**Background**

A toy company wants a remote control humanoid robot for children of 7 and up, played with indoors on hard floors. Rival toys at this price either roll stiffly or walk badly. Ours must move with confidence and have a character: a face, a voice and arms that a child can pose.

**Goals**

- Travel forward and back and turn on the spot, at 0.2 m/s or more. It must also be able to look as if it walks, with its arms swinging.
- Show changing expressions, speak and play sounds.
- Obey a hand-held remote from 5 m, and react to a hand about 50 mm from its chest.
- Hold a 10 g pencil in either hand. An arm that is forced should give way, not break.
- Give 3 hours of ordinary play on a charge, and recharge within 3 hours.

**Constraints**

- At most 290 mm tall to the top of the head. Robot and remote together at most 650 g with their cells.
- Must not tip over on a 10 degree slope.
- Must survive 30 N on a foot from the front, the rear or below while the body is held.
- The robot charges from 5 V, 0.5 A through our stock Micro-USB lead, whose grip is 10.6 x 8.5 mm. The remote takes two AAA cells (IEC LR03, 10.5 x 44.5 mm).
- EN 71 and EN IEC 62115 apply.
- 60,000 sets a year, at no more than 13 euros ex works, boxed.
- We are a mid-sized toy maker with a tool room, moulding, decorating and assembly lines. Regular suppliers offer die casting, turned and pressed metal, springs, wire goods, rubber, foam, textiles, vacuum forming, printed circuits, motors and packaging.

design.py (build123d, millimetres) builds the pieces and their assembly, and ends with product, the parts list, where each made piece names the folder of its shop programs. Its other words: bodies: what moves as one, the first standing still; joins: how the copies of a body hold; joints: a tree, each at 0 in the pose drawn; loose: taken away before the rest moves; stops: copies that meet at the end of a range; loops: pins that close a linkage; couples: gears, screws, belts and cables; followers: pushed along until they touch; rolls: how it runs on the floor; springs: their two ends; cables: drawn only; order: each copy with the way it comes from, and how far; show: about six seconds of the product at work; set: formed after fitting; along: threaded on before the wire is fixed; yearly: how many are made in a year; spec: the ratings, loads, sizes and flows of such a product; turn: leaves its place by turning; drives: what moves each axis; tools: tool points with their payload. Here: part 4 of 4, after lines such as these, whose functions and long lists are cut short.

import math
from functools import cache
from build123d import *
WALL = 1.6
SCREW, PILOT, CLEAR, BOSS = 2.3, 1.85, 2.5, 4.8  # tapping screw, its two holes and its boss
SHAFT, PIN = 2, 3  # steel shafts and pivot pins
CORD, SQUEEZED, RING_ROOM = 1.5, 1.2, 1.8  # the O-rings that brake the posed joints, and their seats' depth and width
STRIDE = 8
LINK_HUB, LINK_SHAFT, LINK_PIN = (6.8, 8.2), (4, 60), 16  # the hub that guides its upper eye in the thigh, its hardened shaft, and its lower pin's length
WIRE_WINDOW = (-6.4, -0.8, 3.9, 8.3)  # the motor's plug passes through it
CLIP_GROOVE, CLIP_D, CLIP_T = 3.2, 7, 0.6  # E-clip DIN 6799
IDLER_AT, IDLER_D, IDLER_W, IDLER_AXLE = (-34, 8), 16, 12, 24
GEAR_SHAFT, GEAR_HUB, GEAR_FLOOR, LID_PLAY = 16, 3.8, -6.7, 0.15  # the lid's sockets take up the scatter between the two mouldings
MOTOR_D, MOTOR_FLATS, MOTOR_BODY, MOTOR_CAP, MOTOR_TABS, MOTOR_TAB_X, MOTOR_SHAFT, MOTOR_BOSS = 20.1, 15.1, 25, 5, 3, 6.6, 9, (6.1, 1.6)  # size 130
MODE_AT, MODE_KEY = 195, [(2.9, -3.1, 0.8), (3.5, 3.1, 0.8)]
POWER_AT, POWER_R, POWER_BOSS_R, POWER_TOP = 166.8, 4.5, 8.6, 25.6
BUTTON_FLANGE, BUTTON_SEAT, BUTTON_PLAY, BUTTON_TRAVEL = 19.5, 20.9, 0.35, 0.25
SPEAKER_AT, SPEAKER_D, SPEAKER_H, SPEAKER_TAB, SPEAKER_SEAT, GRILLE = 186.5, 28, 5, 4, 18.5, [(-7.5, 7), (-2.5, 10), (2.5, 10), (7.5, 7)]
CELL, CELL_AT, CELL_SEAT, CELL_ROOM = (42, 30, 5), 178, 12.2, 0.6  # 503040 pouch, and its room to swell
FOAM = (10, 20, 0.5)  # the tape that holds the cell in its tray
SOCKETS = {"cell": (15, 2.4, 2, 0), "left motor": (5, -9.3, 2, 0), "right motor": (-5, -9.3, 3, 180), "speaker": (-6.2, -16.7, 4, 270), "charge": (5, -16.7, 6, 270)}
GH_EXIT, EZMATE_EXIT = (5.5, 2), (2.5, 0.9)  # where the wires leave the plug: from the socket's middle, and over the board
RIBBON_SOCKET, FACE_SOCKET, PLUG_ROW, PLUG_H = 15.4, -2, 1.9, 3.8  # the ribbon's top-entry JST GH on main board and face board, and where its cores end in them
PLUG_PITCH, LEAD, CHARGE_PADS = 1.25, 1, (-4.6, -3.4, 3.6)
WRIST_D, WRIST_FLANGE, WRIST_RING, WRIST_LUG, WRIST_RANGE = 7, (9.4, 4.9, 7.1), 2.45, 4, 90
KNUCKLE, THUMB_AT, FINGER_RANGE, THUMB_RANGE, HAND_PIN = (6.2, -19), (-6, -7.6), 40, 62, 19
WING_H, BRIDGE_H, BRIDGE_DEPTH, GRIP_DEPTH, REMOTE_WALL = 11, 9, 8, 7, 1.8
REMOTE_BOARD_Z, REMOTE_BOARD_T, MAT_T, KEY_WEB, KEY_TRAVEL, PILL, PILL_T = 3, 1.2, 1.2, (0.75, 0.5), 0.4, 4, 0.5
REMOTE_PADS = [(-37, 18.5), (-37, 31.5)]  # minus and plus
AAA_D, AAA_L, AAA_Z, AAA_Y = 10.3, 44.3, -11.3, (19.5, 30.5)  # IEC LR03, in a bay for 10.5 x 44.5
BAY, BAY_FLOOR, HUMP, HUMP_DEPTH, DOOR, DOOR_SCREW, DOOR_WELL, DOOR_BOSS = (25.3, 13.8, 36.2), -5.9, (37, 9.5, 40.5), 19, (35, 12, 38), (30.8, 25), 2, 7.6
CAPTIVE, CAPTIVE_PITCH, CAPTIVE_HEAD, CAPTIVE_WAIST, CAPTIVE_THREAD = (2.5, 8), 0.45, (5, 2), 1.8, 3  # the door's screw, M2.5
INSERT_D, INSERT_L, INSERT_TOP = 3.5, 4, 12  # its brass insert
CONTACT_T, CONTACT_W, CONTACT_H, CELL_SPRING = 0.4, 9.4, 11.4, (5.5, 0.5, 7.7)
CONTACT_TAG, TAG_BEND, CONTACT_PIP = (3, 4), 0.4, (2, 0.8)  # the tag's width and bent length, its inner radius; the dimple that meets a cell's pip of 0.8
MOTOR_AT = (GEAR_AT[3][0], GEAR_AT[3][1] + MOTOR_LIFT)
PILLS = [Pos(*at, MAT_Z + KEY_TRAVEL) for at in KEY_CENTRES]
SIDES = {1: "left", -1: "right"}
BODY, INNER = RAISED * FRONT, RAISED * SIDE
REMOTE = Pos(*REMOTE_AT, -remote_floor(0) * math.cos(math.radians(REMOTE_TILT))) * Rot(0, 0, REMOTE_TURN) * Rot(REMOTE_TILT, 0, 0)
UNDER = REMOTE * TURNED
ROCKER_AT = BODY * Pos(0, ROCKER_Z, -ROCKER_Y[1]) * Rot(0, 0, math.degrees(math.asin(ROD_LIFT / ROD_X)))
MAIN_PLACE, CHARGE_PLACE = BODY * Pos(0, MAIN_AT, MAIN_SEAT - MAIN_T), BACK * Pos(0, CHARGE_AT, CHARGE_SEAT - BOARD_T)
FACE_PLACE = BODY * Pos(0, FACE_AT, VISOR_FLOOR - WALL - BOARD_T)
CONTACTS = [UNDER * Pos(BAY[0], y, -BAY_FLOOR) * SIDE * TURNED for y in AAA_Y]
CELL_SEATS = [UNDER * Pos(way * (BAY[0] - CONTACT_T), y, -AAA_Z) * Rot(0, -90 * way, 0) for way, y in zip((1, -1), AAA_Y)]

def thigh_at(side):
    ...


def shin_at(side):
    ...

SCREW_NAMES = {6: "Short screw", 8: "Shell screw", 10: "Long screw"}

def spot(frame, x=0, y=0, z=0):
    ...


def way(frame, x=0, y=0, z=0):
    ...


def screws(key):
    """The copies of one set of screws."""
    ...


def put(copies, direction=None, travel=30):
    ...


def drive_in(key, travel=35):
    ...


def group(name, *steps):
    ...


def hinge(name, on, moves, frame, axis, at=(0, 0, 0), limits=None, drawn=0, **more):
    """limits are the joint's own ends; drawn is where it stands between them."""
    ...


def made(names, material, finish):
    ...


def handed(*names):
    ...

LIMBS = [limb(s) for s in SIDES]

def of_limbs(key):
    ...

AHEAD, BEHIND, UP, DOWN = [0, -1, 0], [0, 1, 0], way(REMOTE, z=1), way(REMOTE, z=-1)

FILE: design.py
BUTTONS = {"mode button": ("Mode button-1", "Switch plunger-1", MODE_AT), "power button": ("Power button-1", "Switch plunger-2", POWER_AT)}
MOTOR = "small brushed DC motor 130, 3.7 V, 13000 rpm, with knurled shaft and 100 nF suppression capacitor"
SWITCH = "tactile switch 6 x 6 x 4.3, surface mount, 1.6 N"
PILL_COPIES = [f"Carbon pill-{k + 1}" for k in range(len(PILLS))]
LENSES = ["Sensor window-1", "Emitter window-1", "Emitter window-2"]
CONTACT_COPIES = ["Cell contact-1", "Cell contact-2", "Bridge contact-1"]
REMOTE_COPIES = [*(f"{name}-1" for name in ("Remote bottom shell", "Remote top shell", "Key mat", "Remote board", "Infrared emitter", "Battery door", "Door screw", "Door insert", "Bridge contact")),
                 *(f"{name}-{n}" for name in ("Cell contact", "Cell spring", "AAA cell") for n in (1, 2)), *screws("remote"), *screws("remote board"), *PILL_COPIES]
RED, BLACK = "red PVC", "black PVC"

def point(body, frame, at, heading):
    return [body, spot(frame, *at), way(frame, *heading)]


def lead(finish, *points, d=LEAD):
    return {"d": d, "finish": finish, "through": list(points)}


def plug(socket, step):
    """One wire of a plug on the back of the main board, so many pitches from its middle."""
    x, y, _, angle = SOCKETS[socket]
    reach, high = EZMATE_EXIT if socket == "cell" else GH_EXIT
    return point("torso", MAIN_PLACE * Pos(x, y) * Rot(0, 0, angle), (reach, step * PLUG_PITCH, -high), (-1, 0, 0))


def in_chest(*points):
    return [point("torso", BODY, at, heading) for at, heading in points]


def slack(x, top):
    """A hairpin in the bay beside the pushrod, from the back to the front: with it the chest lies open beside the robot while the lead is plugged in."""
    return in_chest(((x, 165, -2.5), (0, 1, 0)), ((x, top - 5, -2.5), (0, 1, 0)), ((x, top, 2.5), (0, 0, 1)), ((x, top - 5, 7.5), (0, -1, 0)))


def motor_lead(s, pole):
    """Up the shin beside the link, past the knee's post and up the thigh; its plug goes through the thigh's window before that shell is put on."""
    leg, thigh, aside, step = f"{SIDES[s]} lower leg", f"{SIDES[s]} thigh", -s * (4.2 + 0.55 * pole), 0.6 * pole
    tab, socket, x = MOTOR_AT[1] + MOTOR_BODY + MOTOR_TABS, f"{SIDES[s]} motor", s * (16.5 + step)
    return lead(RED if pole > 0 else BLACK,
                point(leg, shin_at(s), (MOTOR_AT[0] + pole * MOTOR_TAB_X, tab, 0), (-0.3 * pole, 1, -0.6 * s)),
                *[point(leg, shin_at(s), (-1, tab + 4, aside), (-1, 0.2, 0))] * (pole > 0),
                point(leg, shin_at(s), (-7.05, 80.6, aside), (-0.1, 1, 0)), point(leg, shin_at(s), (-6, 94, aside), (0, 1, 0)),
                point(thigh, thigh_at(s), (-3.5, -26, aside), (0, 1, 0)), point(thigh, thigh_at(s), (-4.9, -1.5, -s * (2.6 + step)), (-0.1, 1, 0)),
                point(thigh, thigh_at(s), (WIRE_WINDOW[0] + 1.6, WIRE_WINDOW[2] + 1.8 + step, -s * 9), (-0.2, 0, -s)),
                *in_chest(((s * (10 + step), 146, 9.6 - step), (0, 1, 0)), ((s * (13 + step), 155.5, 5), (s * 0.6, 1, -0.8))), *slack(x, 181.5),
                plug(socket, -s * pole * (SOCKETS[socket][2] - 1) / 2))


def cell_lead(pole):
    """From the end of the pouch, under its pocket's rib."""
    x, step = 22 + 0.55 * pole, 0.6 * pole
    return lead(RED if pole > 0 else BLACK, *in_chest(((CELL[0] / 2, CELL_AT - 11.5 + step, CELL[2] / 2 - CELL_SEAT), (1, 0, 0)), ((24 + step, 164.5, -6.5), (0, -0.5, 1))),
                *slack(x, 181)[1:], *in_chest(((x, 172.9, 10.6), (0, 0, 1)), ((x, 176, 13.7), (0, 1, 0))), plug("cell", pole / 2))


def round_cell(socket, pole, *start):
    """From the back shell, under the cell's corner, forward through the bay and up into its socket from below."""
    s, step = math.copysign(1, SOCKETS[socket][0]), 0.55 * pole
    x = s * (19.2 + step)
    return lead(RED if pole > 0 else BLACK, *start, *in_chest(((s * 13.5, 159.2 + step, -12.8), (s, -0.1, 0.4)), ((x, 159.6, -7), (0, 0, 1))), *slack(x, 180),
                *in_chest(((x, 167, 8), (0, -1, 0)), ((s * 11, 152.5, 11 - 3 * step), (-s, 0, 0))), plug(socket, s * pole / 2))


def speaker_lead(pole):
    return round_cell("speaker", pole, *in_chest(((SPEAKER_TAB * pole, SPEAKER_AT - 9, 4 - SPEAKER_SEAT), (0, -1, 0.2)), ((-6 + 0.6 * pole, 166, -14), (-0.4, -1, 0))))


def charge_lead(pole):
    return round_cell("charge", pole, point("torso", CHARGE_PLACE, (CHARGE_PADS[0] - pole * CHARGE_PADS[2] / 2, CHARGE_PADS[1], 0), (0, 0, -1)))


def face_lead(core):
    """One core of the ribbon: its slack lies in the back of the head, and draws down through the neck."""
    x = core * PLUG_PITCH
    return lead("grey PVC", point("torso", FACE_PLACE, (x, FACE_SOCKET + PLUG_ROW, -PLUG_H), (0, 0, -1)),
                *in_chest(((x, 244, -4), (0, 1, 0)), ((x, 250, -9), (0, 0, -1)), ((x, 240, -14), (0, -1, 0)), *[((x, y, 0), (0, -1, 0)) for y in (214, 203)]),
                point("torso", MAIN_PLACE, (x, RIBBON_SOCKET + PLUG_ROW, -PLUG_H), (0, 0, 1)))


def remote_lead(pole):
    """From a contact's tag to its pad on the board, with a loop in the grip: the two shells lie side by side while it is soldered."""
    y, far = AAA_Y[pole > 0], 0.6 * pole
    tag = point("remote", CONTACTS[pole > 0], (0, -REMOTE_WALL - TAG_BEND - CONTACT_T / 2, CONTACT_T / 2), (0, -1, -0.5))
    loop = [point("remote", UNDER, at, heading) for at, heading in (((33.5 + far, 10, 2), (0, -1, 0)), ((33.5 + far, -7, 2 + far), (0, -1, 0)), ((37.5, -11, 2 + far), (1, 0, 0)),
                                                                    ((41 + far, -7, 2 + far), (0, 1, 0)), ((40.5 + far, y - 6, 0.5), (0, 1, 0)))]
    return lead(RED if pole > 0 else BLACK, tag, *loop, point("remote", REMOTE, (*REMOTE_PADS[pole > 0], REMOTE_BOARD_Z), (0.3, 0.5, 1)), d=0.8)


# Rails and what they feed:
#   cell, 3.7 V (3.0 to 4.2), 3 A at most, through its protection board, which also reads the thermistor: the cell lead, then a 1.5 A resettable fuse on the main board, ahead of all else
#   USB, 5 V, 0.3 A: the MCP73831 on the charge board, which charges the cell at 0.3 A through the charge lead and the fuse
#   left and right motor, 0.4 A at rated load: one bridge each of the DRV8833PWP (1.5 A), through the motor leads; no brakes, no encoders
#     the bridge holds a blocked motor to 0.75 A; the controller reads that current and stops after half a second
#     it ramps forward starts and stops from reverse at 0.2 m/s2, forward stops and starts in reverse at 0.6, for a slope of 10 degrees leaves 0.36 and 0.7
#   speaker, 0.5 W: the PAM8302A, through the speaker lead
#   3.3 V, 0.25 A, from the MCP1700: controller and memory, and through the five-way ribbon the 74HC595 on the face board, whose 26 lamps take 50 mA at most
#   infrared receiver, two emitters and both buttons: on the main board, at the controller's pins; the power button and the remote's stop key put the bridges to sleep
#   remote, 3 V, 0.1 A: two AAA cells, through the two contact leads
CABLES = [*[motor_lead(s, pole) for s in SIDES for pole in (1, -1)], *[wire(pole) for wire in (cell_lead, speaker_lead, charge_lead, remote_lead) for pole in (1, -1)],
          *[face_lead(core) for core in range(-2, 3)]]

product = {
    "name": "Marko remote-controlled humanoid toy robot",
    "yearly": 60000,
    "pieces": {
        **made(["Torso front", "Torso back", "Head front", "Head back", "Neck post", "Frame", "Upper arm shell", "Remote top shell", "Remote bottom shell", "Shoulder hub",
                *handed("thigh outer shell", "thigh inner shell", "lower leg outer shell", "lower leg inner shell", "shoulder front shell", "shoulder back shell", "forearm outer shell", "forearm inner shell")],
               "ABS", "white plastic"),
        **made(["Hand cover A", "Hand cover B"], "ABS", "#dcdce4 plastic"),
        **made(["Waist trim", "Mode button", "Sensor hood", "Light mask", "Arm joint", "Finger block", "Thumb", "Drive wheel", "Idler roller", *handed("thigh pad", "palm front", "palm back")], "ABS", "black plastic"),
        **made(["Power button", "Ear disc", *handed("shoulder inset")], "ABS", "#27288c plastic"),
        **made(["Visor"], "PC", "#0d1c55 plastic"),  # tinted, it passes the blue of the face
        **made(["Sensor window", "Emitter window"], "PC", "black plastic"),  # they pass infrared
        **made(["Pushrod", "Rocker", "Parallel link", "Shoulder crank", "Motor pinion", "Crown gear", "Second gear", "Third gear", "Axle gear", "Gear case base", "Gear case lid"],
               "acetal (POM)", "#ece6d2 plastic"),
        **made(["Sole"], "zinc alloy Zamak 5", "black"),  # die-cast: their weight keeps the robot upright
        **made(["Tyre"], "TPE", "black rubber"), **made(["Key mat"], "silicone", "black rubber"),
        **made(["Hip shaft"], "bolt steel 23MnB4", "zinc steel"), **made(["Wheel axle"], "cold-heading steel C10C", "nickel"),
        **{name: piece | {"set": True} for name, piece in made(["Cell contact", "Bridge contact"], "brass C260", "nickel").items()},
        **made(["Clutch spring", "Cell spring"], "spring steel", "steel"),
        **made(["Main board", "Charge board", "Remote board"], "FR4", "green"), **made(["Face board"], "FR4", "black"),
        "Battery door": {"folder": "battery_door", "material": "ABS", "finish": "white plastic",
                         "threads": [{"male": False, "d": CAPTIVE[0], "pitch": CAPTIVE_PITCH, "from": [*DOOR_SCREW, HUMP_DEPTH - DOOR_WELL], "to": [*DOOR_SCREW, HUMP_DEPTH - DOOR_WELL - WALL]}]},
        "Door screw": {"bought": "captive pan head screw M2.5 x 8, cross recess, waisted shank", "material": "steel", "finish": "zinc steel", "grams": 0.45,
                       "threads": [{"male": True, "d": CAPTIVE[0], "pitch": CAPTIVE_PITCH, "from": [0, 0, CAPTIVE_THREAD - CAPTIVE[1]], "to": [0, 0, -CAPTIVE[1]]}]},
        "Door insert": {"bought": f"INSERT M{CAPTIVE[0]}x{INSERT_L}"},
        "Carbon pill": {"bought": f"conductive carbon pill {PILL} x {PILL_T} for keypads, 100 ohm", "material": "silicone", "finish": "black rubber", "grams": 0.008},
        **{name: {"bought": f"TAPPING {SCREW}x{length}"} for length, name in SCREW_NAMES.items()},
        "Guide washer": {"bought": "ISO7089 M3"}, "Clutch washer": {"bought": "ISO7089 M3"},
        "Hip clip": {"bought": f"DIN6799 {CLIP_GROOVE}"}, "Hand O-ring": {"bought": f"ORING {SHAFT}x{CORD}"},
        **{f"{joint} O-ring": {"bought": f"ORING {WRIST_D}x{CORD}"} for joint in ("Lift", "Elbow", "Wrist")},
        "Link shaft": {"bought": "hardened dowel pin {} m6 x {}, steel, ISO 8734".format(*LINK_SHAFT), "material": "bearing steel 100Cr6", "finish": "steel", "grams": 5.9},
        "Link pin": {"bought": f"ISO2338 {PIN}x{LINK_PIN}"}, "Gear shaft": {"bought": f"ISO2338 2x{GEAR_SHAFT}"},
        "Idler axle": {"bought": f"ISO2338 2x{IDLER_AXLE}"}, "AAA cell": {"bought": "CELL AAA"},
        "Hand pin": {"bought": f"knurled pin 2 x {HAND_PIN}, with a straight knurl at one end", "material": "steel", "finish": "nickel", "grams": 0.44},
        "Motor": {"bought": MOTOR, "material": "steel", "finish": "zinc steel", "grams": 16.6}, "Motor shaft": {"bought": MOTOR, "material": "steel", "finish": "steel", "grams": 0.27},
        "Switch body": {"bought": SWITCH, "material": "pa6", "finish": "black plastic", "grams": 0.25}, "Switch plunger": {"bought": SWITCH, "material": "pom", "finish": "grey plastic", "grams": 0.025},
        "Speaker": {"bought": "mylar cone speaker, 28 across, 8 ohm, 0.5 W", "material": "zinc steel", "finish": "zinc steel", "grams": 5.5},
        "Battery": {"bought": "lithium polymer pouch cell 503040, 3.7 V, 0.6 Ah, 5 C, with protection board and thermistor", "material": "foil pouch, lithium polymer", "finish": "silver foil", "grams": 13},
        "Battery pad": {"bought": "double-sided foam tape {} x {} x {}".format(*FOAM), "material": "foam", "finish": "black foam", "grams": 0.03},
        "Infrared emitter": {"bought": "infrared LED 5 mm, 940 nm, 100 mA, legs bent", "material": "epoxy", "finish": "clear", "grams": 0.3},
    },
    "bodies": {"torso": ["Torso front-1"], "rocker": ["Rocker-1"], "remote": REMOTE_COPIES,
               **{name: [button, plunger] for name, (button, plunger, _) in BUTTONS.items()},  # a button only rests on its plunger, with free play
               **LIMBS[0]["bodies"], **LIMBS[1]["bodies"]},
    "joins": [["Link shaft-1", "Frame-1", "press"], ["Waist trim-1", "Torso front-1", "glue"], ["Speaker-1", "Torso back-1", "glue"],
              ["Battery pad-1", "Battery-1", "glue"], ["Battery pad-1", "Frame-1", "glue"],
              ["Switch body-1", "Main board-1", "solder"], ["Switch body-2", "Main board-1", "solder"], ["Infrared emitter-1", "Remote board-1", "solder"],
              ["Cell spring-1", "Cell contact-1", "solder"], ["Cell spring-2", "Bridge contact-1", "solder"], ["Door insert-1", "Remote bottom shell-1", "press"],
              *[[copy, "Remote bottom shell-1", "stake"] for copy in CONTACT_COPIES], *[[copy, "Key mat-1", "overmould"] for copy in PILL_COPIES],
              *[[copy, "Sensor hood-1", "glue"] for copy in LENSES], *of_limbs("joins")],
    "joints": [*of_limbs("joints"), hinge("rocker", "torso", "rocker", ROCKER_AT, (0, 0, 1)),
               {"name": "remote", "type": "slide", "on": "torso", "moves": "remote", "at": spot(REMOTE), "axis": [0, 0, 1], "range": [0, 40], "loose": True},
               *[{"name": name, "type": "slide", "on": "torso", "moves": name, "at": spot(BODY, 0, y, BUTTON_SEAT), "axis": BEHIND, "range": [0, BUTTON_TRAVEL]} for name, (*_, y) in BUTTONS.items()]],
    "loops": of_limbs("loops"),
    "couples": of_limbs("couples"),
    "stops": of_limbs("stops"),
    "followers": of_limbs("followers"),
    "springs": of_limbs("springs"),
    "drives": of_limbs("drives"),
    "tools": of_limbs("tools"),
    "rolls": {"along": AHEAD, "wheels": of_limbs("wheels")},
    "cables": CABLES,
    "order": [  # gears, pivots and O-rings get silicone grease, hips and knees a damping grease; the leads are laid in as their shells are closed
        *of_limbs("groups"),
        group("head", put("Head front-1"), put("Light mask-1", AHEAD), put("Visor-1", AHEAD), put("Face board-1", BEHIND), drive_in("face board"),
              put(["Ear disc-1", "Ear disc-2", "Neck post-1"], BEHIND), put("Head back-1", BEHIND), drive_in("head")),
        group("main board", put("Main board-1"), put(["Switch body-1", "Switch plunger-1"], AHEAD), put(["Switch body-2", "Switch plunger-2"], AHEAD)),
        group("sensor", put("Sensor hood-1"), put(LENSES, BEHIND)),
        group("chest", put("Torso front-1"), put("@sensor", BEHIND), put(["Mode button-1", "Power button-1"], BEHIND), put("@main board", BEHIND), drive_in("main board"), put("Waist trim-1", AHEAD)),
        group("back", put("Torso back-1"), put(["Speaker-1", "Charge board-1"], AHEAD), drive_in("charge board")),
        group("remote board", put("Remote board-1"), put("Infrared emitter-1", DOWN)),
        group("minus contact", put("Cell contact-1"), put("Cell spring-1", way(CELL_SEATS[0], z=1))),
        group("bridge", put("Bridge contact-1"), put("Cell spring-2", way(CELL_SEATS[1], z=1))),
        group("keys", put(PILL_COPIES), put("Key mat-1", UP)),
        group("remote base", put("Remote bottom shell-1"), put("Door insert-1", UP), put("@minus contact", DOWN), put("Cell contact-2", DOWN), put("@bridge", DOWN)),
        group("remote", put("Remote top shell-1"), put("@keys", DOWN), put("@remote board", DOWN), drive_in("remote board"),
              put("@remote base", DOWN), drive_in("remote"), put(["AAA cell-1", "AAA cell-2"], DOWN),  # the two leads are soldered before the base is put on
              put("Battery door-1", DOWN) | {"turn": {"at": spot(UNDER, -DOOR[0], 0, HUMP_DEPTH), "axis": way(UNDER, y=-1), "angle": 32}}, put("Door screw-1", DOWN)),
        put("Frame-1"), put("Link shaft-1", [1, 0, 0], 50), *of_limbs("rod steps"), put("Rocker-1", BEHIND), *of_limbs("leg steps"),
        put("Hip shaft-1", [1, 0, 0], 85), put("Hip clip-1", way(INNER * Rot(0, 0, 70), x=-1), 7), *of_limbs("hang steps"),
        put("Battery pad-1", BEHIND), put("Battery-1", BEHIND), put("@back", BEHIND, 45), put("@head", AHEAD, 60), put("@chest", AHEAD, 70), drive_in("torso"), put("@remote", [0, 0, 1], 40)],
    "show": [{"light": True, "move": {"remote": 40, "left elbow": 35, "left thumb": -40, "left fingers": -25, "right shoulder": 45, "right elbow": -25}, "seconds": 0.8},
             {"move": {"left hip": 2 * STRIDE + 2, "roll": 20}, "seconds": 0.7}, {"move": {"left hip": -2, "roll": 40}, "seconds": 0.7}, {"move": {"left hip": 2 * STRIDE + 2, "roll": 60}, "seconds": 0.7},
             {"move": {"left hip": STRIDE, "roll": 70, "left shoulder": 50, "left wrist": 60, "right wrist": -60, "left arm lift": 25, "right arm lift": 30}, "seconds": 0.8},
             {"move": {"roll": 220, "right thumb": 50, "right fingers": 30}, "seconds": 1.2},
             {"move": {"left hip": 0, "roll": 230, "remote": 0, **{f"{side} {joint}": 0 for side in SIDES.values() for joint in ("shoulder", "arm lift", "elbow", "wrist", "fingers", "thumb")}}, "seconds": 1.1}],
    # Watts and hours are those of ordinary play; gliding without a pause takes 1.9 W, and lasts an hour.
    "spec": {"grams": 624, "volts": 3.7, "watts": 0.65, "run_hours": 3},
}
